We need a small three-jaw air gripper for take-out robots on injection moulding machines. The customers are moulding shops that run round the clock, about four cycles a minute, and knock their tooling about. They pick round parts of 44 to 53 mm, up to 0.15 kg: some are long pots, some shallow lids. The parts come out glossy, at up to 80 °C, and must not be marked. I want grip for at least twice the part's weight at the lowest air pressure. A jaw that catches the mould has to survive 10 N pushing it outward, and worn gripping faces should be changed at the machine without tools.

The robot gives you one air line, 6 × 4 mm polyurethane tube, at 0.4 to 0.65 MPa, from a valve that either feeds or vents it. The port is M5. The gripper hangs from a 4 mm bracket plate on an M10 × 1 stem with a lock nut. Several sit side by side, so keep each within a 90 mm circle with its jaws open, 100 mm tall including the hose fitting, and under 70 g, hose and cable not counted. The robot's 24 V DC input needs one signal: on while a part is held, off when the jaws are open, and off when they have shut on nothing.

We'd make about 1,000 a year, at a middling price: cost matters, but a gripper that stops a press costs the customer more. We're a small turning and milling shop. There's money for one small mould tool, not for casting dies, and one fitter builds these at a bench with a hand press.

**Design reasoning**

## What the grip has to deliver

The part weighs 0.15 × 9.81 = 1.5 N. Twice that is 3 N, shared by three jaws. With an assumed friction of 0.5 between soft pad and plastic, each jaw must press with 3 / (3 × 0.5) = 2 N at 0.4 MPa. Open, the jaws stand 1 mm clear of a 53 mm part all round, so down to 44 mm each moves in by 5.5 mm. Four cycles a minute, day and night, come to about 2 million a year, so springs and sliding faces matter more than static strength.

## Choosing the motion

| Choice | Taken | Alternative | Why it loses |
|---|---|---|---|
| Jaw motion | fingers swing on pins | jaws slide radially | 5.5 mm of travel, 12 mm of guide and 4 mm for a central wedge need a body about 43 mm across. At 20 mm high, with a third cut away, it weighs 52 g; the other pieces add about 36 g and pass 70 g |
| Air's job | air closes, springs open | a spring closes, air opens | for the same grip the spring needs 20 N closed and about 25 N open; with 4 N of seal drag that takes 29 of the 31 N at 0.4 MPa |
| Piston to fingers | three flat ramps | one turned cone | a cone touches each nose at a point and lets the piston turn |

Swinging has a price. The pads tilt as they close, so a long 44 mm part is touched only near their tips. Closing by air also means that a lost supply drops the part. A non-return valve must go ahead of the robot's valve, which must itself stay put without power; how long the jaws then hold has to be tested.

The pivots lie 8.3 mm from the axis and the open pad faces at 27.5 mm, a 55 mm circle. On a 53 mm circle the largest part would have no room to enter, and would hardly move the piston. At 3 mm above the pad tips, 30.2 mm below the pivot, the face stands at 8.3 + 19.2/cos θ − 30.2 tan θ. At 13.2° that is 20.9 mm, a 41.9 mm circle. A 44 mm lid held there stops the piston 1 mm before its end, so a grip still differs from an empty closure. At mid-pad the jaws shut on 44.7 mm and would miss that lid; a 45 mm one would stop the piston only 0.2 mm before its end and read as empty. Near the pads' top they shut on about 48 mm. For all shallow lids the robot's depth is therefore set so that the lid's far edge lies no more than 3 mm above the tips.

## A bore between two limits

A 10 mm piston gives 78.5 mm² × 0.4 MPa = 31.4 N. With a long 44 mm part the return spring takes 12 N and the seal an estimated 4 N, which leaves 15.4 N, or 5.1 N a finger.

The ramps lean 17.5°. The ramp's push acts 7.49 mm from the pivot, so the piston travels 7.49 / sin 17.5° = 24.9 mm per radian. That makes 128 N·mm a finger without friction. Greased friction of 0.12 and the finger's spring leave about 75 N·mm. At the pad tips, 34.7 mm below the pivot, this is 2.2 N.

An 8 mm bore gives 20 N. Even with spring and seal drag a fifth lower, at 13 N, that leaves 7 N: too little. A 12 mm bore would break into the switch groove, whose floor is 5.8 mm from the axis. With 10 mm the wall there is 0.8 mm.

## Keeping the piston straight and tight

One finger often touches first and pushes the piston sideways. Its head runs in the 10 mm bore and its skirt in a 10.5 mm bore lower down, each with 0.06 mm of play. The relief also carries the O-ring past the finger slots during assembly. The ring's 1 mm cord sits in a 0.85 mm gap. At full stroke its groove ends 0.8 mm above the slots.

The fingers' noses, 4 mm thick, run in 4.3 mm grooves and stop the piston turning. Its 5.5 mm stroke ends at the bore's roof when open and at the plug's rim when shut.

The return spring gives 8.5 N open and 13.5 N shut. Its highest stress is 8 × 13.5 × 7.3 × 1.14 / (π × 0.7³) = 830 MPa, close to the fatigue limit of plain music wire. A thicker wire would cost grip. Three small springs, 1.6 to 2.3 N each, hold the noses on the ramps.

## Telling a part from nothing

A 4 mm round magnetic cylinder switch fits across the body and needs no moving cable. It reads the field along its barrel, which a ring magnet centred on the axis would hardly give. A 4 × 1.5 mm disc magnet therefore sits in the piston's front leg, 0.75 mm below the switch's centre line when open. The field along the barrel rises as the piston leaves the roof and falls again in the second half of the stroke, so one switch covers all three states. A 53 mm part stops the jaws after 1 mm, at the pads' lowest studs, 32 mm below the pivot. Near its open end the piston travels 21.5 mm per radian, so it has gone 1 / 32 × 21.5 = 0.7 mm. That raises the field from 1.9 to an estimated 3.1 mT, and the switch closes at 2.4. The fitter slides it along its groove on a gauge part, then locks it with its own screw.

## Pieces for a lathe and a mill

| Piece | Count | Material | Process | What the process asks |
|---|---|---|---|---|
| Body | 1 | aluminium 6061-T6 | sawn from hexagon bar, turned, milled, anodised | bores on one axis; fingers and switch on flats |
| Finger | 3 | aluminium 6061-T6 | milled from flat bar, hard anodised | outline reached from two sides |
| Piston | 1 | brass C360 | turned, ramps and pocket milled | flat ramps, indexed by 120° |
| Plug | 1 | aluminium 6061-T6 | turned, socket broached, anodised | the same all round |
| Pad | 6 | silicone | compression moulded | tool splits along the pegs |
| Return spring | 1 | spring steel | coiled | closed ends |
| Finger springs | 3 | spring steel | coiled | closed ends |

The pads take the one mould tool. Silicone stands 80 °C and is soft; whether it leaves glossy parts unmarked has to be tested. Bought in are the nitrile O-ring, magnet, three hardened pivot pins, lock nut, barb fitting, nylon washer, switch and its screw.

## Strength where it is thin

- **Finger:** 10 N outward at the jaw's tip bends the blade beside its spring pocket. The moment is 10 × 30 = 300 N·mm on a section modulus of about 4.3 mm³, or 70 MPa. Even three times that at the pocket's edge, 210 MPa, stays below the alloy's yield of about 240 MPa.
- **Stem neck:** 5 N·m on the nut pulls with about 5,000 / (0.2 × 10) = 2,500 N. Over 45 mm² that is 55 MPa, before the notch effect of the fillet.
- **Plug thread:** the finger slots would cut through it, so webs 0.7 mm thick close them there. They also stop a finger that is knocked shut.

## Air and cable

Air enters through the barb and the stem and leaves the same way. The room under the piston breathes through the finger slots. The switch's lead leaves sideways from the body; no hose or cable crosses a moving joint.

## Build and service

1. Bed the magnet in epoxy in the piston and roll on the seal.
2. Grease the bore and push the piston in from below, magnet to the front.
3. Add the return spring and screw the plug to its seat with 0.5 N·m and thread locker.
4. Pull two pads into each jaw and stick its spring in with grease.
5. Slide each finger in from the side and press its pin to a depth stop.
6. Fit the nut, washer and barb, then the switch, and set it on a gauge part.

Pads are meant to pull out and in by hand at the machine. A damaged finger comes off once its pin is driven out from the plain end.

## Check against the brief

| Target | Verdict |
|---|---|
| Parts of 44 to 53 mm | met: the open pads stand on a 55 mm circle, 1 mm clear of a 53 mm part all round, and shut on 41.9 mm at 3 mm above their tips. All shallow lids must sit with their far edge no more than 3 mm above the pad tips, which is set in the robot's depth |
| 0.15 kg, twice its weight at 0.4 MPa | to be tested: 3 × 2.2 × 0.5 = 3.3 N, 2.2 times the weight |
| Signal | to be tested on 53 mm parts, which move the piston only 0.7 mm, and on shallow 44 mm lids. The margin between such a lid and an empty closure is thin: 1 mm of piston travel |
| No marks, parts at 80 °C | to be tested; silicone suits the heat, but the magnet must stay cooler than the part |
| 10 N outward on a jaw | met, 70 MPa with the push at its tip and at most 210 at the pocket's edge, against a yield of 240 |
| Pads changed without tools | to be tested; each 3.8 mm collar must squeeze through a 2.6 mm hole by hand |
| 90 mm circle, open | met, 79 mm over the pads' peg tails |
| 100 mm tall | met, 81 mm open and 86 mm shut, as the jaws swing down |
| Under 70 g | met, about 55 g by estimate |
| 0.4 to 0.65 MPa, one line, M5, 6 × 4 tube | met: at 0.4 MPa the piston's 31 N exceeds 13.5 N of return spring and 4 N of seal drag; at 0.65 MPa the 0.8 mm wall sees about 0.65 × 5 / 0.8 = 4 MPa; the one M5 port takes the tube's barb |
| M10 × 1 stem, 4 mm plate | fit met; strength to be tested: with 5 N·m on the nut, the neck's fillet sees an estimated 215 MPa against a yield of 240 |
| Round-the-clock duty | to be tested; the return spring is the first doubt, and its fatigue life between 525 and 830 MPa must be worked out with its maker before release |
| Middling price | not costed; one mould tool, no casting dies. Pieces and bench time have to be priced before release |

The non-return valve and the robot's own valve lie outside the model that follows. They are still to be agreed with the robot's builder, and hold up the gripper's release.

design.py (build123d, millimetres) builds the pieces and their assembly, and ends with product, the parts list, where each made piece names the folder of its shop programs. Its other words: bodies: what moves as one, the first standing still; joins: how the copies of a body hold; joints: a tree, each at 0 in the pose drawn; stops: copies that meet at the end of a range; followers: pushed along until they touch; springs: their two ends; cables: drawn only; order: each copy with the way it comes from, and how far; show: about six seconds of the product at work; stands: false if it is held, hung or bolted down; mounted: what a wall, door or bench holds; part_of: the larger machine; carries: the load of its use; yearly: how many are made in a year; spec: the ratings, loads, sizes and flows of such a product; drives: what moves each axis; tools: tool points with their payload.

FILE: design.py
"""Single-acting three-jaw angular air gripper for round parts of 44 to 53 mm.

Air drives the piston down; its three ramps spread the finger tails, which swings the jaws in. Springs open them.
"""
from math import cos, radians, sin, sqrt, tan

from build123d import *


# Body, from its underside
BODY_Z = 25  # above the fingertips
BODY_AF, BODY_H, BODY_CORNER = 20, 30, 0.5
STEM_D, STEM_PITCH, STEM_H, STEM_CHAMFER = 10, 1, 15, 0.7  # mounting thread M10 x 1, ISO 261
NECK_D, NECK_H, NECK_R = 8.7, 2.3, 0.4
BODY_TOP = BODY_H + STEM_H
PORT_D, PORT_PITCH = 5, 0.8  # air port M5 x 0.8, ISO 261
PORT_DEPTH, PASSAGE_D = 7.5, 4.2
BORE_D, ROOF_T, HAUNCH = 10, 2.5, 0.3  # cylinder; its roof carries the stem and the lock nut's preload
BORE_DEPTH = BODY_H - ROOF_T
FINGER_ANGLES = (90, 210, 330)
SLOT_W, WINDOW_D, WINDOW_H = 4.2, 8, 18
WINDOW_FLOOR, SLOT_H, SLOT_CORNER = 5.8, 19, 0.8  # the windows are blind: only the slots reach the bore
WEB_R, WEB_H = 6.7, 3.3  # webs close the slots round the plug's thread, and stop a finger that is knocked shut
RELIEF_D, RELIEF_ANGLE = 10.5, 20  # guides the piston's skirt, and lets the seal in clear of the slots' edges
MOUTH_D, MOUTH_DEPTH = 11, 7.9  # pilot for the plug, ending in its seat
PLUG_THREAD_D, PLUG_PITCH, MOUTH_TAP_DEPTH = 12, 1, 5  # M12 x 1, ISO 261
BORE_PROFILE = [(MOUTH_D, MOUTH_DEPTH), (RELIEF_D, MOUTH_DEPTH + (MOUTH_D - RELIEF_D) / 2), (RELIEF_D, SLOT_H),
                (BORE_D, SLOT_H + (RELIEF_D - BORE_D) / 2 / tan(radians(RELIEF_ANGLE))),
                (BORE_D, BORE_DEPTH - HAUNCH), (BORE_D - 2 * HAUNCH, BORE_DEPTH)]  # diameters and heights
PIVOT_R, PIVOT_H = 8.3, 8.2
PIN_D, PIN_L = 2, 13
KNURL_D, KNURL_L, KNURL_TEETH = 2.12, 3.5, 12  # at one end; it bites into one cheek
PIN_HOLE_D = PIN_D + 0.03  # reamed, in body and finger
PIN_MOUTH_D, PIN_MOUTH_AT = 2.4, 6  # a countersunk mouth, square to the pin, meets the knurl all round
DRILL_POINT = 0.3  # of the diameter
GROOVE_D, GROOVE_MOUTH, GROOVE_R, GROOVE_H = 4.2, 3.2, 7.9, 24.8  # C-slot for 4 mm round cylinder switches
LEAD_IN = 0.3  # at bores and shaft ends

# Pad, from the middle of its back; two lie side by side on each jaw
PAD_W, PAD_H, PAD_T, PAD_CORNER, PAD_EDGE = 7.5, 18, 2.2, 0.8, 0.45
STUD_D, STUD_H, STUD_COLUMNS, STUD_ROWS, STUD_ACROSS, STUD_ALONG = 0.9, 0.3, 5, 11, 1.4, 1.55
PEG_D, PEG_L, PEG_PITCH, PEG_TIP = 2.5, 9.3, 9, 0.6
COLLAR_D, COLLAR_LAND, COLLAR_RAMP, PEG_BLEND = 3.8, 0.4, 0.5, 0.25
PEG_STRETCH = 0.2  # the neck is this much shorter than the jaw is thick, and draws the pad tight

# Piston, down from its crown. Each finger's nose runs in a groove, which keys the piston, and bears along a line on
# the ramp that is its floor. The three legs between the grooves are its skirt.
STROKE = 5.5
PISTON_D, PISTON_H, PISTON_LAND, CROWN_EDGE = 9.94, 13.7, 0.9, 0.35
SKIRT_D, SKIRT_H = 10.44, 4.8  # takes the side load, below the seal's track
SKIRT_STEP = (SKIRT_D - PISTON_D) / 2
SEAL_BORE, SEAL_CORD, SEAL_ROOT_D, SEAL_GROOVE_W = 8, 1, 8.3, 1.3  # O-ring 8 x 1, 60 Shore A, squeezed 14%
RECESS_D, RECESS_DEPTH = 7, 0.3  # lets air over the crown at rest
NEST_D, NEST_DEPTH = 8.2, 0.8  # for the return spring
NEST_FLOOR = PISTON_H - NEST_DEPTH
RAMP_W, RAMP_FOOT_R, RAMP_ANGLE = 4.3, 1.7, 17.5  # the foot is at the nest's floor
MAGNET_D, MAGNET_H, MAGNET_EDGE, MAGNET_R = 4, 1.5, 0.15, 2.8  # axial disc, grade N48, in the leg behind the switch
MAGNET_TOP, MAGNET_POCKET_L, MAGNET_POCKET_W = 2.7, 5.5, 1.7  # it is bedded in epoxy and carries no load
CROWN_Z = BODY_Z + BORE_DEPTH

# Plug, from its underside: a screwed cup that is the same all round. Its rim is the closed stop.
PLUG_D, PLUG_PROUD, SOCKET_AF = 10.9, 1, 5.05  # socket for a 5 mm key, ISO 2936
PLUG_Z = BODY_Z - PLUG_PROUD
PLUG_H = CROWN_Z - PISTON_H - STROKE - PLUG_Z
PLUG_SEAT_H = PLUG_PROUD + MOUTH_DEPTH + (MOUTH_D - PLUG_D) / 2
PLUG_TOP_D = PLUG_D - 2 * (PLUG_H - PLUG_SEAT_H)
PLUG_FLANK = (PLUG_THREAD_D - PLUG_D) / 2
WAIST_D, WAIST_W, WAIST_H = 9.9, 2.5, 5.6  # groove that seats the finger springs
WAIST_FROM, WAIST_TO = WAIST_H - WAIST_W / 2, WAIST_H + WAIST_W / 2
CUP_D, CUP_FLOOR = 8.3, 1.1  # for the return spring

# Finger, from its pivot: x outward, z up
OPENING, JAW_OVER_PAD, SWING = 55, 6, 13.2  # opens 1 mm clear of a 53 mm part all round
PIVOT_Z = BODY_Z + PIVOT_H
JAW_W, JAW_H, JAW_T = 2 * PAD_W, 24, JAW_OVER_PAD - PAD_T - STUD_H
JAW_OUT = OPENING / 2 + JAW_OVER_PAD - PIVOT_R
JAW_IN, JAW_TIP, JAW_TOP = JAW_OUT - JAW_T, -PIVOT_Z, JAW_H - PIVOT_Z
PAD_Z, PEG_HOLE_D = JAW_TIP + PAD_H / 2, 2.6
FLANGE_W, FLANGE_T, FLANGE_START = 6, 2, 1.3
FLANGE_BLEND = 3  # in front of the jaw, above the pads
BLADE_T, RIB_H, RIB_END_R, RIB_BLEND = 4, 3, 2.5, 3
BACK, KNEE, TAIL_TOP, TAIL_LEAN, CROWN_R, TAIL_EDGE = 2.8, 6.8, 12.4, 25, 1.3, 0.3
NOSE_R, NOSE_Z = 1.5, 8.2  # rides on its ramp
NOSE_X = (RAMP_FOOT_R + (PIVOT_Z + NOSE_Z - CROWN_Z + NEST_FLOOR) * tan(radians(RAMP_ANGLE))
          + NOSE_R / cos(radians(RAMP_ANGLE)) - PIVOT_R)
THROAT_X, THROAT_R, NAPE_LEAN = -2.4, 1.7, 10  # the hollows under and over the nose
INSTEP, HEEL_X = (-0.4, -4.4), 0.8  # clear of the slot's web when shut
SPRING_SEAT_D, SPRING_SEAT_X, SPRING_SEAT_WALL = 2.4, 0.5, 0.5
SPRING_ROOM = 0.6  # the pocket is this much longer downward, so that its lip swings clear of the coils
SPRING_SEAT_Z = PLUG_Z + WAIST_H - PIVOT_Z

# Springs, of music wire EN 10270-1 DH
RETURN_SPRING = dict(wire=0.7, outer=8, active_coils=7, free_length=24,  # 8.5 to 13.5 N against 4 N of seal drag
                     fitted_length=CROWN_Z - NEST_FLOOR - PLUG_Z - CUP_FLOOR)
FINGER_SPRING = dict(wire=0.25, outer=2.2, active_coils=7, free_length=6,  # 1.6 to 2.3 N
                     fitted_length=PIVOT_R + SPRING_SEAT_X - WAIST_D / 2)

# Lock nut, barb fitting and its washer
NUT_AF, NUT_H, NUT_FACE_D, NUT_Z, NUT_TURN = 14, 4, 13.4, 59, 7
WASHER_D, WASHER_BORE, WASHER_T = 7.8, 5.1, 0.6
WASHER_FREE_T = 0.7  # before the fitting squeezes it
FITTING_AF, FITTING_HEX_H, FITTING_TURN = 7, 2.4, -13
FITTING_THREAD_L, FITTING_BORE = 6, 2.5
SHANK_D, SHANK_H = 4.5, 1.6
BARBS, BARB_D, BARB_ROOT_D, BARB_H, BARB_LAND = 2, 5.1, 3.9, 3.2, 0.6  # for 6 x 4 polyurethane tube
PORT_Z = BODY_Z + BODY_TOP
INLET_Z = PORT_Z + WASHER_T + FITTING_HEX_H + SHANK_H + BARBS * BARB_H

# Magnetic switch, from its barrel's axis: x along it, z out of the groove
SWITCH_D, SWITCH_L, LUG_TOP = 4, 15.5, 0.9
BUSH_D, BUSH_L = 3.2, 1  # the barrel tapers to the lead
SPINE_FROM, SPINE_L, SPINE_W, SPINE_TOP, SPINE_EDGE = -3.5, 10, 2.8, 2.4, 0.4
LAMP_X, LAMP_L, LAMP_W, LAMP_CORNER, LAMP_H, LAMP_SUNK = 0.5, 2, 1.3, 0.25, 0.6, 0.5
SCREW_X, SCREW_D, SCREW_PITCH, SCREW_L, SCREW_TIP_D = -6, 2, 0.4, 3.5, 1.5
HEAD_D, HEAD_H, HEAD_R, CROSS_L, CROSS_W, CROSS_DEPTH = 3, 0.9, 0.6, 1.9, 0.45, 0.7
# The screw's tip bears on the groove's floor and jacks the barrel against the lips.
SWITCH_R = GROOVE_R + (sqrt(GROOVE_D**2 - GROOVE_MOUTH**2) - sqrt(SWITCH_D**2 - GROOVE_MOUTH**2)) / 2
SCREW_SEAT = GROOVE_R - sqrt(GROOVE_D**2 - SCREW_TIP_D**2) / 2 + SCREW_L - SWITCH_R
SWITCH_Z = BODY_Z + GROOVE_H
CABLE_D, CABLE_END, CABLE_SAG, LEAD_D, LEAD_L = 2.6, 52, 3, 1, 8

UP = (Align.CENTER, Align.CENTER, Align.MIN)
DOWN = (Align.CENTER, Align.CENTER, Align.MAX)


def polar(angle, r=1, z=0):
    """A point, or a direction, at that angle round the gripper's axis."""
    return [r * cos(radians(angle)), r * sin(radians(angle)), z]


def make_body():
    with BuildPart() as body:
        with BuildSketch() as hexagon:
            RegularPolygon(BODY_AF / 2, 6, major_radius=False)
            fillet(hexagon.vertices(), BODY_CORNER)
        extrude(amount=BODY_H)
        with BuildSketch(Plane.XZ):  # stem
            Polygon((0, BODY_H), (NECK_D / 2, BODY_H), (NECK_D / 2, BODY_H + NECK_H),
                    (STEM_D / 2, BODY_H + NECK_H + (STEM_D - NECK_D) / 2), (STEM_D / 2, BODY_TOP - STEM_CHAMFER),
                    (STEM_D / 2 - STEM_CHAMFER, BODY_TOP), (0, BODY_TOP), align=None)
        revolve(axis=Axis.Z)
        fillet(body.edges(Select.LAST).filter_by(GeomType.CIRCLE).sort_by(Axis.Z)[0], NECK_R)
        with BuildSketch(Plane.XZ):  # tapped mouth, cylinder, air passage and port
            Polygon((0, 0), (PLUG_THREAD_D / 2 + LEAD_IN, 0), (PLUG_THREAD_D / 2, LEAD_IN),
                    (PLUG_THREAD_D / 2, MOUTH_TAP_DEPTH), (MOUTH_D / 2, MOUTH_TAP_DEPTH),
                    *[(d / 2, z) for d, z in BORE_PROFILE], (PASSAGE_D / 2, BORE_DEPTH),
                    (PASSAGE_D / 2, BODY_TOP - PORT_DEPTH), (PORT_D / 2, BODY_TOP - PORT_DEPTH),
                    (PORT_D / 2, BODY_TOP - LEAD_IN), (PORT_D / 2 + LEAD_IN, BODY_TOP), (0, BODY_TOP), align=None)
        revolve(axis=Axis.Z, mode=Mode.SUBTRACT)
        for angle in FINGER_ANGLES:
            side = Plane.YZ.rotated((0, 0, angle))
            with BuildSketch(side):  # slot, into the bore above its web
                with Locations((0, WEB_H)):
                    RectangleRounded(SLOT_W, SLOT_H - WEB_H, SLOT_CORNER, align=(Align.CENTER, Align.MIN))
            with BuildSketch(side.offset(WEB_R)):
                Rectangle(SLOT_W, WINDOW_H, align=(Align.CENTER, Align.MIN))
            with BuildSketch(side.offset(WINDOW_FLOOR)):  # window
                with Locations((0, WINDOW_H)):
                    Circle(WINDOW_D / 2)
            extrude(amount=BODY_AF, mode=Mode.SUBTRACT)
            seat = Plane(polar(angle, PIVOT_R, PIVOT_H), x_dir=polar(angle - 90), z_dir=(0, 0, 1))
            with BuildSketch(seat):  # pin seat through both cheeks, and its mouth
                Polygon((-PIN_L, 0), (PIN_L, 0), (PIN_L, PIN_MOUTH_D / 2), (PIN_MOUTH_AT, PIN_MOUTH_D / 2),
                        (PIN_MOUTH_AT - DRILL_POINT * (PIN_MOUTH_D - PIN_HOLE_D), PIN_HOLE_D / 2),
                        (-PIN_L, PIN_HOLE_D / 2), align=None)
            revolve(axis=Axis(seat.origin, seat.x_dir), mode=Mode.SUBTRACT)
        with BuildSketch():  # lead-ins of the slots
            with PolarLocations(BODY_AF / 2, len(FINGER_ANGLES), FINGER_ANGLES[0]):
                RegularPolygon(SLOT_W / 2 + LEAD_IN, 4)
        extrude(amount=WINDOW_H, mode=Mode.SUBTRACT)
        with BuildSketch(Plane.YZ):  # switch groove
            with Locations((-GROOVE_R, GROOVE_H)):
                Circle(GROOVE_D / 2)
                Rectangle(GROOVE_D, GROOVE_MOUTH, align=(Align.MAX, Align.CENTER))
        extrude(amount=BODY_AF, both=True, mode=Mode.SUBTRACT)
    return body.part


def corner(sketch, point):
    """The vertex of a sketch at that point."""
    return sketch.vertices().sort_by_distance((*point, 0))[0]


def blade_outline():
    """Nose, tail, pivot boss, heel and rib of a finger."""
    lean = radians(TAIL_LEAN)
    crown = Vector(BACK - (TAIL_TOP - CROWN_R - KNEE) * tan(lean) - CROWN_R / cos(lean), TAIL_TOP - CROWN_R)
    back, top, front = (crown + Vector(polar(angle, CROWN_R)) for angle in (TAIL_LEAN, 90, 180 - NAPE_LEAN))
    brow, chin = (NOSE_X, NOSE_Z + NOSE_R), (NOSE_X, NOSE_Z - NOSE_R)
    nape, throat = (front.X - (front.Y - brow[1]) * tan(radians(NAPE_LEAN)), brow[1]), (THROAT_X, chin[1])
    rib_end, rib_root = (JAW_OUT, JAW_TOP + RIB_H), (BACK, JAW_TOP + RIB_H)
    with BuildSketch() as blade:
        with BuildLine():
            Polyline(chin, throat, (THROAT_X, 0), INSTEP, (HEEL_X, JAW_TOP), (JAW_OUT, JAW_TOP), rib_end, rib_root,
                     (BACK, KNEE), back)
            ThreePointArc(back, top, front)
            Polyline(front, nape, brow)
            ThreePointArc(brow, (NOSE_X - NOSE_R, NOSE_Z), chin)
        make_face()
        for point, radius in ((throat, THROAT_R), (nape, THROAT_R), (INSTEP, RIB_BLEND), (rib_end, RIB_END_R),
                              (rib_root, RIB_BLEND)):
            fillet(corner(blade, point), radius)
    return blade.sketch


def flange_outline():
    """The arm's flange and the jaw under it."""
    root = (JAW_IN, JAW_TOP - FLANGE_T)
    with BuildSketch() as flange:
        Polygon((FLANGE_START, JAW_TOP), (FLANGE_START, JAW_TOP - FLANGE_T), root, (JAW_IN, JAW_TIP),
                (JAW_OUT, JAW_TIP), (JAW_OUT, JAW_TOP), align=None)
        fillet(corner(flange, root), FLANGE_BLEND)
    return flange.sketch


def make_finger():
    blade, flange = Plane.XZ * blade_outline(), Plane.XZ * flange_outline()
    with BuildPart() as finger:
        extrude(blade, amount=BLADE_T / 2, both=True)
        tail = finger.edges().filter_by(Plane.XZ).filter_by(lambda edge: edge.bounding_box().min.Z > -TAIL_EDGE)
        chamfer(tail, TAIL_EDGE)  # leads into the body's slot and the piston's groove
        extrude(flange, amount=FLANGE_W / 2, both=True)
        with Locations((JAW_IN + JAW_T / 2, 0, JAW_TIP)):
            Box(JAW_T, JAW_W, JAW_H, align=UP)
        with Locations(*[Plane((0, side * BLADE_T / 2, 0), z_dir=(0, side, 0)) for side in (1, -1)]):
            CounterSinkHole(PIN_HOLE_D / 2, PIN_HOLE_D / 2 + LEAD_IN, counter_sink_angle=90)
        with Locations(Plane((JAW_IN, 0, PAD_Z), x_dir=(0, 1, 0), z_dir=(-1, 0, 0))):
            with GridLocations(PAD_W, PEG_PITCH, 2, 2):
                CounterSinkHole(PEG_HOLE_D / 2, PEG_HOLE_D / 2 + LEAD_IN, counter_sink_angle=90)
        seat = Plane((SPRING_SEAT_X, 0, SPRING_SEAT_Z), x_dir=(0, 0, -1), z_dir=(-1, 0, 0))
        with BuildSketch(seat):  # spring seat, and the longer pocket before it
            Circle(SPRING_SEAT_D / 2)
        with BuildSketch(seat.offset(SPRING_SEAT_WALL)):
            with Locations((SPRING_ROOM / 2, 0)):
                SlotCenterToCenter(SPRING_ROOM, SPRING_SEAT_D)
        extrude(amount=SPRING_SEAT_X - THROAT_X, mode=Mode.SUBTRACT)
    return finger.part


def make_pad():
    stud_r = (STUD_D**2 / 4 + STUD_H**2) / (2 * STUD_H)
    with BuildPart() as pad:
        with BuildSketch():
            RectangleRounded(PAD_W, PAD_H, PAD_CORNER)
        extrude(amount=PAD_T)
        fillet(pad.edges().group_by(Axis.Z)[-1], PAD_EDGE)
        with Locations((0, 0, PAD_T + STUD_H - stud_r)):
            with GridLocations(STUD_ACROSS, STUD_ALONG, STUD_COLUMNS, STUD_ROWS):
                Sphere(stud_r)
        for y in (-PEG_PITCH / 2, PEG_PITCH / 2):  # each peg is pulled until its collar springs out behind the jaw
            with BuildSketch(Plane.XZ.offset(-y)) as peg:
                Polygon((0, PAD_T / 2), (0, -PEG_L), (PEG_D / 2 - PEG_TIP, -PEG_L), (PEG_D / 2, PEG_TIP - PEG_L),
                        (PEG_D / 2, -JAW_T - COLLAR_LAND - COLLAR_RAMP), (COLLAR_D / 2, -JAW_T - COLLAR_LAND),
                        (COLLAR_D / 2, PEG_STRETCH - JAW_T), (PEG_D / 2, PEG_STRETCH - JAW_T), (PEG_D / 2, 0),
                        (COLLAR_D / 2, 0), (COLLAR_D / 2, PAD_T / 2), align=None)
                fillet(peg.vertices().filter_by(lambda point: point.X > 0), PEG_BLEND)
            revolve(axis=Axis((0, y, 0), (0, 0, 1)))
    return pad.part


def ramp_plane(angle):
    """The ramp that drives the finger at that angle: from its foot, y up the slope."""
    lean = radians(RAMP_ANGLE)
    return Plane(polar(angle, RAMP_FOOT_R, -NEST_FLOOR), x_dir=polar(angle + 90), z_dir=polar(angle, cos(lean), -sin(lean)))


def make_piston():
    with BuildPart() as piston:
        with BuildSketch(Plane.XZ):  # crown, head, skirt and the nest for the return spring
            Polygon((0, 0), (0, -NEST_FLOOR), (NEST_D / 2, -NEST_FLOOR), (NEST_D / 2, LEAD_IN - PISTON_H),
                    (NEST_D / 2 + LEAD_IN, -PISTON_H), (SKIRT_D / 2 - LEAD_IN, -PISTON_H), (SKIRT_D / 2, LEAD_IN - PISTON_H),
                    (SKIRT_D / 2, SKIRT_H - PISTON_H), (PISTON_D / 2, SKIRT_H + SKIRT_STEP - PISTON_H),
                    (PISTON_D / 2, -CROWN_EDGE), (PISTON_D / 2 - CROWN_EDGE, 0), align=None)
        revolve(axis=Axis.Z)
        with BuildSketch(Plane.XY.offset(-PISTON_LAND)):  # seal groove
            Circle(BORE_D / 2)
            Circle(SEAL_ROOT_D / 2, mode=Mode.SUBTRACT)
        extrude(amount=-SEAL_GROOVE_W, mode=Mode.SUBTRACT)
        Hole(RECESS_D / 2, RECESS_DEPTH)
        for angle in FINGER_ANGLES:
            with BuildSketch(ramp_plane(angle)):
                Rectangle(RAMP_W, 2 * PISTON_H)
            extrude(amount=PISTON_D / 2, mode=Mode.SUBTRACT)
        with BuildSketch(Plane.XZ.offset(MAGNET_R - MAGNET_D / 2)):  # magnet pocket
            with Locations((0, -MAGNET_TOP - MAGNET_POCKET_W / 2)):
                SlotOverall(MAGNET_POCKET_L, MAGNET_POCKET_W)
        extrude(amount=PISTON_D / 2, mode=Mode.SUBTRACT)
    return piston.part


def make_plug():
    with BuildPart() as plug:
        with BuildSketch(Plane.XZ):  # collar, thread, waist, pilot and seat
            Polygon((0, 0), (PLUG_D / 2, 0), (PLUG_D / 2, PLUG_PROUD - PLUG_FLANK), (PLUG_THREAD_D / 2, PLUG_PROUD),
                    (PLUG_THREAD_D / 2, WAIST_FROM - PLUG_FLANK), (PLUG_D / 2, WAIST_FROM), (WAIST_D / 2, WAIST_FROM),
                    (WAIST_D / 2, WAIST_TO), (PLUG_D / 2, WAIST_TO), (PLUG_D / 2, PLUG_SEAT_H), (PLUG_TOP_D / 2, PLUG_H),
                    (0, PLUG_H), align=None)
        revolve(axis=Axis.Z)
        with Locations((0, 0, PLUG_H)):  # cup for the return spring
            CounterSinkHole(CUP_D / 2, CUP_D / 2 + LEAD_IN, PLUG_H - CUP_FLOOR, counter_sink_angle=90)
        with BuildSketch():
            RegularPolygon(SOCKET_AF / 2, 6, major_radius=False)
        extrude(amount=CUP_FLOOR, mode=Mode.SUBTRACT)
    return plug.part


def ring(outer, bore, height):
    with BuildPart() as part:
        Cylinder(outer / 2, height, align=UP)
        Hole(bore / 2)
    return part.part


def coil(spring):
    return ring(spring["outer"], spring["outer"] - 2 * spring["wire"], spring["fitted_length"])


def make_return_spring():
    return coil(RETURN_SPRING)


def make_finger_spring():
    return coil(FINGER_SPRING)


def make_magnet():
    with BuildPart() as magnet:
        Cylinder(MAGNET_D / 2, MAGNET_H, align=UP)
        chamfer(magnet.edges().filter_by(GeomType.CIRCLE), MAGNET_EDGE)
    return magnet.part


def make_sealing_washer():
    return ring(WASHER_D, WASHER_BORE, WASHER_FREE_T)


def make_piston_seal():
    with BuildPart() as seal:
        Torus((SEAL_BORE + SEAL_CORD) / 2, SEAL_CORD / 2)
    return seal.part


def make_pivot_pin():
    with BuildPart() as pin:
        Cylinder(PIN_D / 2, PIN_L, align=UP)
        chamfer(pin.edges().filter_by(GeomType.CIRCLE), LEAD_IN)
        tooth = KNURL_D - PIN_D
        with BuildSketch(Plane.XY.offset(PIN_L - KNURL_L)):
            with PolarLocations(KNURL_D / 2 - tooth, KNURL_TEETH):
                RegularPolygon(tooth, 4)
        extrude(amount=KNURL_L - LEAD_IN)
    return pin.part


def make_lock_nut():
    with BuildPart() as nut:
        with BuildSketch():
            RegularPolygon(NUT_AF / 2, 6, major_radius=False)
        extrude(amount=NUT_H)
        with BuildSketch(Plane.XZ):  # bore, and the chamfers on both faces
            Polygon((STEM_D / 2, 0), (NUT_FACE_D / 2, 0), (NUT_FACE_D / 2 + NUT_H / 2, NUT_H / 2),
                    (NUT_FACE_D / 2, NUT_H), (STEM_D / 2, NUT_H), align=None)
        revolve(axis=Axis.Z, mode=Mode.INTERSECT)
    return nut.part


def make_barb_fitting():
    with BuildPart() as fitting:
        with BuildSketch():
            RegularPolygon(FITTING_AF / 2, 6, major_radius=False)
        extrude(amount=FITTING_HEX_H)
        Cylinder(PORT_D / 2, FITTING_THREAD_L, align=DOWN)
        chamfer(fitting.edges().filter_by(GeomType.CIRCLE).sort_by(Axis.Z)[0], PORT_PITCH / 2)
        Cylinder(SHANK_D / 2, FITTING_HEX_H + SHANK_H, align=UP)
        with BuildSketch(Plane.XZ):
            with Locations(*[(0, FITTING_HEX_H + SHANK_H + k * BARB_H) for k in range(BARBS)]):
                Polygon((0, 0), (BARB_D / 2, 0), (BARB_D / 2, BARB_LAND), (BARB_ROOT_D / 2, BARB_H),
                        (0, BARB_H), align=None)
        revolve(axis=Axis.Z)
        Hole(FITTING_BORE / 2)
    return fitting.part


def make_switch():
    with BuildPart() as switch:
        with BuildSketch(Plane.YZ):
            Circle(SWITCH_D / 2)
        extrude(amount=SWITCH_L / 2, both=True)
        outlet = switch.faces().sort_by(Axis.X)[-1]
        chamfer(outlet.edges(), (SWITCH_D - BUSH_D) / 2, BUSH_L, reference=outlet)
        with BuildSketch(Plane.XY.offset(LUG_TOP)):  # flat under the screw's head
            with Locations((SPINE_FROM, 0)):
                Rectangle(SWITCH_L, SWITCH_D, align=(Align.MAX, Align.CENTER))
        extrude(amount=SWITCH_D, mode=Mode.SUBTRACT)
        with Locations((SPINE_FROM + SPINE_L / 2, 0)):
            Box(SPINE_L, SPINE_W, SPINE_TOP, align=UP)
        fillet(switch.edges().group_by(Axis.Z)[-1].filter_by(Axis.X), SPINE_EDGE)
        with BuildSketch(Plane.XY.offset(SPINE_TOP)):
            with Locations((LAMP_X, 0)):
                RectangleRounded(LAMP_L, LAMP_W, LAMP_CORNER)
        extrude(amount=-LAMP_SUNK, mode=Mode.SUBTRACT)
        with Locations((SCREW_X, 0)):
            Hole(SCREW_D / 2)
    return switch.part


def make_switch_lamp():
    with BuildPart() as lamp:
        with BuildSketch():
            RectangleRounded(LAMP_L, LAMP_W, LAMP_CORNER)
        extrude(amount=LAMP_H)
    return lamp.part


def make_switch_screw():
    with BuildPart() as screw:
        Cylinder(HEAD_D / 2, HEAD_H, align=UP)
        fillet(screw.edges().sort_by(Axis.Z)[-1], HEAD_R)
        Cylinder(SCREW_D / 2, SCREW_L, align=DOWN)
        chamfer(screw.edges().sort_by(Axis.Z)[0], (SCREW_D - SCREW_TIP_D) / 2)
        with BuildSketch(Plane.XY.offset(HEAD_H)):
            Rectangle(CROSS_L, CROSS_W)
            Rectangle(CROSS_W, CROSS_L)
        extrude(amount=-CROSS_DEPTH, mode=Mode.SUBTRACT)
    return screw.part


if __name__ == "__main__":
    finger, pad, pin, finger_spring = make_finger(), make_pad(), make_pivot_pin(), make_finger_spring()
    pivots = [Rot(0, 0, angle) * Pos(PIVOT_R, 0, PIVOT_Z) for angle in FINGER_ANGLES]
    pad_seats = [Pos(JAW_IN, side * PAD_W / 2, PAD_Z) * Rot(90, -90, 0) for side in (-1, 1)]
    groove = Location((0, -SWITCH_R, SWITCH_Z), (90, 0, 0))
    assembly = Compound(children=[
        Location((0, 0, BODY_Z)) * make_body(),  # Body-1
        Location((0, 0, CROWN_Z)) * make_piston(),  # Piston-1
        Location((0, 0, CROWN_Z - PISTON_LAND - SEAL_GROOVE_W / 2)) * make_piston_seal(),  # Piston seal-1
        Location((0, -MAGNET_R, CROWN_Z - MAGNET_TOP - MAGNET_H)) * make_magnet(),  # Magnet-1
        Location((0, 0, PLUG_Z + CUP_FLOOR)) * make_return_spring(),  # Return spring-1
        Location((0, 0, PLUG_Z)) * make_plug(),  # Plug-1
        *[pivot * finger for pivot in pivots],  # Finger
        *[pivot * seat * pad for pivot in pivots for seat in pad_seats],  # Pad
        *[pivot * Location((0, PIN_L / 2, 0), (90, 0, 0)) * pin for pivot in pivots],  # Pivot pin
        *[pivot * Location((SPRING_SEAT_X, 0, SPRING_SEAT_Z), (0, -90, 0)) * finger_spring for pivot in pivots],  # Finger spring
        Location((0, 0, NUT_Z), NUT_TURN) * make_lock_nut(),  # Lock nut-1
        Location((0, 0, PORT_Z + (WASHER_T - WASHER_FREE_T) / 2)) * make_sealing_washer(),  # Sealing washer-1
        Location((0, 0, PORT_Z + WASHER_T), FITTING_TURN) * make_barb_fitting(),  # Barb fitting-1
        groove * make_switch(),  # Switch-1
        groove * Location((LAMP_X, 0, SPINE_TOP - LAMP_SUNK)) * make_switch_lamp(),  # Switch lamp-1
        groove * Location((SCREW_X, 0, SCREW_SEAT)) * make_switch_screw(),  # Switch screw-1
    ])

FINGERS = list(zip((1, 2, 3), ("rear finger", "left finger", "right finger"), FINGER_ANGLES))
SWITCH = "magnetic cylinder sensor AX-3D, 4 mm round, two-wire, 24 V DC 50 mA, with indicator and lead"

product = {
    "name": "Three-jaw pneumatic gripper",
    "yearly": 1000,
    "part_of": "take-out robot",
    "stands": False,
    "mounted": ["Body-1"],
    "pieces": {
        "Body": {"folder": "body", "material": "aluminium 6061-T6", "finish": "#5c3d50 anodised aluminium", "threads": [
            {"male": True, "d": STEM_D, "pitch": STEM_PITCH, "from": [0, 0, BODY_TOP], "to": [0, 0, BODY_H + NECK_H]},
            {"male": False, "d": PORT_D, "pitch": PORT_PITCH, "from": [0, 0, BODY_TOP], "to": [0, 0, BODY_TOP - PORT_DEPTH]},
            {"male": False, "d": PLUG_THREAD_D, "pitch": PLUG_PITCH, "from": [0, 0, 0], "to": [0, 0, MOUTH_TAP_DEPTH]}]},
        "Finger": {"folder": "finger", "material": "aluminium 6061-T6", "finish": "#5c3d50 anodised aluminium"},
        "Pad": {"folder": "pad", "material": "silicone", "finish": "#0a45c8 silicone"},
        "Piston": {"folder": "piston", "material": "brass C360", "finish": "brass"},
        "Plug": {"folder": "plug", "material": "aluminium 6061-T6", "finish": "#5c3d50 anodised aluminium", "threads": [
            {"male": True, "d": PLUG_THREAD_D, "pitch": PLUG_PITCH, "from": [0, 0, WAIST_FROM],
             "to": [0, 0, PLUG_PROUD - PLUG_FLANK]}]},
        "Return spring": {"folder": "return_spring", "material": "spring steel", "finish": "steel"},
        "Finger spring": {"folder": "finger_spring", "material": "spring steel", "finish": "steel"},
        "Piston seal": {"bought": f"ORING {SEAL_BORE}x{SEAL_CORD}", "material": "rubber NBR"},
        "Pivot pin": {"bought": "hinge pin 2 x 13, straight knurled at one end, hardened", "finish": "steel",
                      "material": "stainless steel 420", "grams": 0.32},
        "Magnet": {"bought": f"MAGNET {MAGNET_D}x{MAGNET_H}"},
        "Lock nut": {"bought": "thin hexagon nut M10x1, 14 across flats, nickel plated", "finish": "nickel",
                     "material": "steel", "grams": 2.7, "threads": [
            {"male": False, "d": STEM_D, "pitch": STEM_PITCH, "from": [0, 0, 0], "to": [0, 0, NUT_H]}]},
        "Sealing washer": {"bought": "red nylon sealing washer for M5 ports", "finish": "#b5403a plastic",
                           "material": "PA6", "grams": 0.02},
        "Barb fitting": {"bought": "barb fitting M5x6 for 6 x 4 tube, nickel plated", "finish": "nickel",
                         "material": "brass", "grams": 2.3, "threads": [
            {"male": True, "d": PORT_D, "pitch": PORT_PITCH, "from": [0, 0, 0], "to": [0, 0, -FITTING_THREAD_L]}]},
        "Switch": {"bought": SWITCH, "finish": "#b9a88e plastic", "material": "PBT-GF30", "grams": 0.5, "threads": [
            {"male": False, "d": SCREW_D, "pitch": SCREW_PITCH, "from": [SCREW_X, 0, LUG_TOP], "to": [SCREW_X, 0, -SWITCH_D / 2]}]},
        "Switch lamp": {"bought": SWITCH, "finish": "#ff2a1a plastic", "material": "PC", "grams": 0.01},
        "Switch screw": {"bought": "cross-recess precision pan screw M2x3.5, JCIS 10-70", "finish": "nickel",
                         "material": "steel", "grams": 0.12, "threads": [
            {"male": True, "d": SCREW_D, "pitch": SCREW_PITCH, "from": [0, 0, 0], "to": [0, 0, -SCREW_L]}]},
    },
    "bodies": {
        "body": ["Body-1"],
        "piston": ["Piston-1", "Piston seal-1", "Magnet-1"],
        **{name: [f"Finger-{n}", f"Pad-{2 * n - 1}", f"Pad-{2 * n}"] for n, name, _ in FINGERS},
    },
    "joins": [
        *[[f"Pivot pin-{n}", "Body-1", "press"] for n, _, _ in FINGERS],  # by its knurl; it drives out from the plain end
        *[[f"Pad-{2 * n - k}", f"Finger-{n}", "snap"] for n, _, _ in FINGERS for k in (1, 0)],
        ["Magnet-1", "Piston-1", "glue"],
        ["Switch lamp-1", "Switch-1", "glue"],  # potted by the sensor's maker
    ],
    "joints": [
        {"name": "piston", "type": "slide", "on": "body", "moves": "piston", "at": [0, 0, CROWN_Z],
         "axis": [0, 0, -1], "range": [0, STROKE]},
        # The swing that the stroke gives; pushed by hand a finger goes on to 15 degrees and meets its web
        *[{"name": name, "type": "hinge", "on": "body", "moves": name, "at": polar(angle, PIVOT_R, PIVOT_Z),
           "axis": polar(angle + 90), "range": [0, SWING]} for _, name, angle in FINGERS],
    ],
    "stops": [
        {"joint": "piston", "at": 0, "between": ["Piston-1", "Body-1"]},
        {"joint": "piston", "at": STROKE, "between": ["Piston-1", "Plug-1"]},
    ],
    "followers": [{"joint": name, "between": [f"Finger-{n}", "Piston-1"], "toward": -1} for n, name, _ in FINGERS],
    "springs": [
        {"copy": "Return spring-1", "from": ["body", [0, 0, PLUG_Z + CUP_FLOOR]], "to": ["piston", [0, 0, CROWN_Z - NEST_FLOOR]]},
        *[{"copy": f"Finger spring-{n}", "from": ["body", polar(angle, WAIST_D / 2, PLUG_Z + WAIST_H)],
           "to": [name, polar(angle, PIVOT_R + SPRING_SEAT_X, PLUG_Z + WAIST_H)]} for n, name, angle in FINGERS],
    ],
    # The 10 mm bore gives 39 N at 0.5 MPa and 51 N at 0.65 MPa; the robot's valve and hose set the speed.
    "drives": [{"joint": "piston", "by": ["Body-1", "Piston-1"], "rated": 39, "peak": 51, "speed": 40, "brake": False}],
    "tools": [{"on": f"Finger-{n}", "at": polar(angle, OPENING / 2, PAD_H / 2), "payload_kg": 0.05} for n, _, angle in FINGERS],
    "carries": [{"on": [f"Finger-{n}" for n, _, _ in FINGERS], "newtons": 1.5}],  # by way of their pads
    # Air: 0.4 to 0.65 MPa from a 3/2 valve on the robot, through the barb and the stem; venting opens the jaws.
    # Rail: 24 V DC from the robot's input card, 10 mA. The sensor is the only electric part:
    # its brown lead takes +24 V and its blue lead goes to the grip input. The stop circuit is the robot's.
    # The sensor reads the field along its barrel, 2 mm beside the magnet; it closes at 2.4 mT and opens at 2.1
    # Jaws open, the magnet is nearly level with it and its field crosses the barrel: 1.9 mT, off. A part of 44 to 53 mm
    # gives 2.9 to 3.9 mT, on; a 44 mm lid 3 mm up the pads 2.4, still on. Shut on nothing, the magnet has gone by: 1.8 mT, off.
    "cables": [
        {"d": CABLE_D, "finish": "black plastic", "through": [
            ["body", [SWITCH_L / 2, -SWITCH_R, SWITCH_Z], [1, 0, 0]],
            ["body", [CABLE_END, -SWITCH_R, SWITCH_Z - CABLE_SAG], [1, 0, -0.15]]]},
        *[{"d": LEAD_D, "finish": f"{colour} plastic", "through": [
            ["body", [CABLE_END, -SWITCH_R, SWITCH_Z - CABLE_SAG + side * LEAD_D / 2], [1, 0, -0.15]],
            ["body", [CABLE_END + LEAD_L, -SWITCH_R, SWITCH_Z - CABLE_SAG + (2 * side - 1) * LEAD_D], [1, 0, 0.3 * side - 0.15]]]}
          for colour, side in (("brown", 1), ("blue", -1))],
    ],
    "order": [
        {"put": ["Body-1"]},
        {"group": "piston", "steps": [
            {"put": ["Piston-1"]},
            {"put": ["Magnet-1"], "from": [0, -1, 0], "travel": 8},
            {"put": ["Piston seal-1"], "from": [0, 0, 1], "travel": 5}]},
        # Greased, magnet to the front, on a three-bladed pusher that fits its grooves; the noses then key it.
        {"put": ["@piston"], "from": [0, 0, -1], "travel": 32},
        {"put": ["Return spring-1"], "from": [0, 0, -1], "travel": 22},
        {"put": ["Plug-1"], "from": [0, 0, -1], "travel": 14},  # to its seat, 0.5 N m, with thread locker
        *[step for n, name, angle in FINGERS for step in (
            {"group": name, "steps": [
                {"put": [f"Finger-{n}"]},
                {"put": [f"Pad-{2 * n - 1}"], "from": polar(angle, -1), "travel": 12},
                {"put": [f"Pad-{2 * n}"], "from": polar(angle, -1), "travel": 12},
                {"put": [f"Finger spring-{n}"], "from": polar(angle, -1), "travel": 8}]},  # grease keeps it in its seat
            {"put": [f"@{name}"], "from": polar(angle), "travel": 14},
            {"put": [f"Pivot pin-{n}"], "from": polar(angle - 90), "travel": 20})],  # to the press's depth stop
        {"put": ["Lock nut-1"], "from": [0, 0, 1], "travel": 14},  # later tightened on the robot's bracket, 5 N m at most
        {"put": ["Sealing washer-1"], "from": [0, 0, 1], "travel": 5},
        {"put": ["Barb fitting-1"], "from": [0, 0, 1], "travel": 8},  # 1 N m
        {"put": ["Switch-1", "Switch lamp-1"], "from": [1, 0, 0], "travel": 22},
        {"put": ["Switch screw-1"], "from": [0, -1, 0], "travel": 8},  # once the sensor is slid to light only on a gauge part
    ],
    "show": [
        {"move": {"piston": 2.4}, "seconds": 0.7}, {"move": {"piston": 2.4}, "seconds": 0.5},
        {"move": {"piston": 0}, "seconds": 0.6},
        {"move": {"piston": 3.8}, "seconds": 0.9}, {"move": {"piston": 3.8}, "seconds": 0.6},
        {"move": {"piston": 0}, "seconds": 0.8},
        {"move": {"piston": STROKE}, "seconds": 1}, {"move": {"piston": 0}, "seconds": 1},
    ],
    "spec": {
        "size": [None, None, 81],
        "grams": 55,
        "mates": [["Body-1", "M10x1"], ["Body-1", "M5"]],
        "volts": 24,
        # One port: the air ends over the piston and leaves the way it came
        "flows": [{"of": "air", "bar": 6.5, "in": [0, 0, INLET_Z - 1], "out": [0, 0, CROWN_Z + 1], "bore": 2}],
        "loads": [{"in": "Body-1", "bar": 6.5},
                  *[{"on": f"Finger-{n}", "newtons": 10, "way": polar(angle), "at": polar(angle, PIVOT_R + JAW_IN, PAD_H / 2)}
                    for n, _, angle in FINGERS]],
        # Least torque of each finger at 0.5 MPa after springs and friction; it presses with about 3.3 N at its pads' tips.
        "work": [{"drive": "piston", "by": "fluid", "out": "rear finger", "travel": SWING, "newtons": 115, "rated": 39}],
    },
}
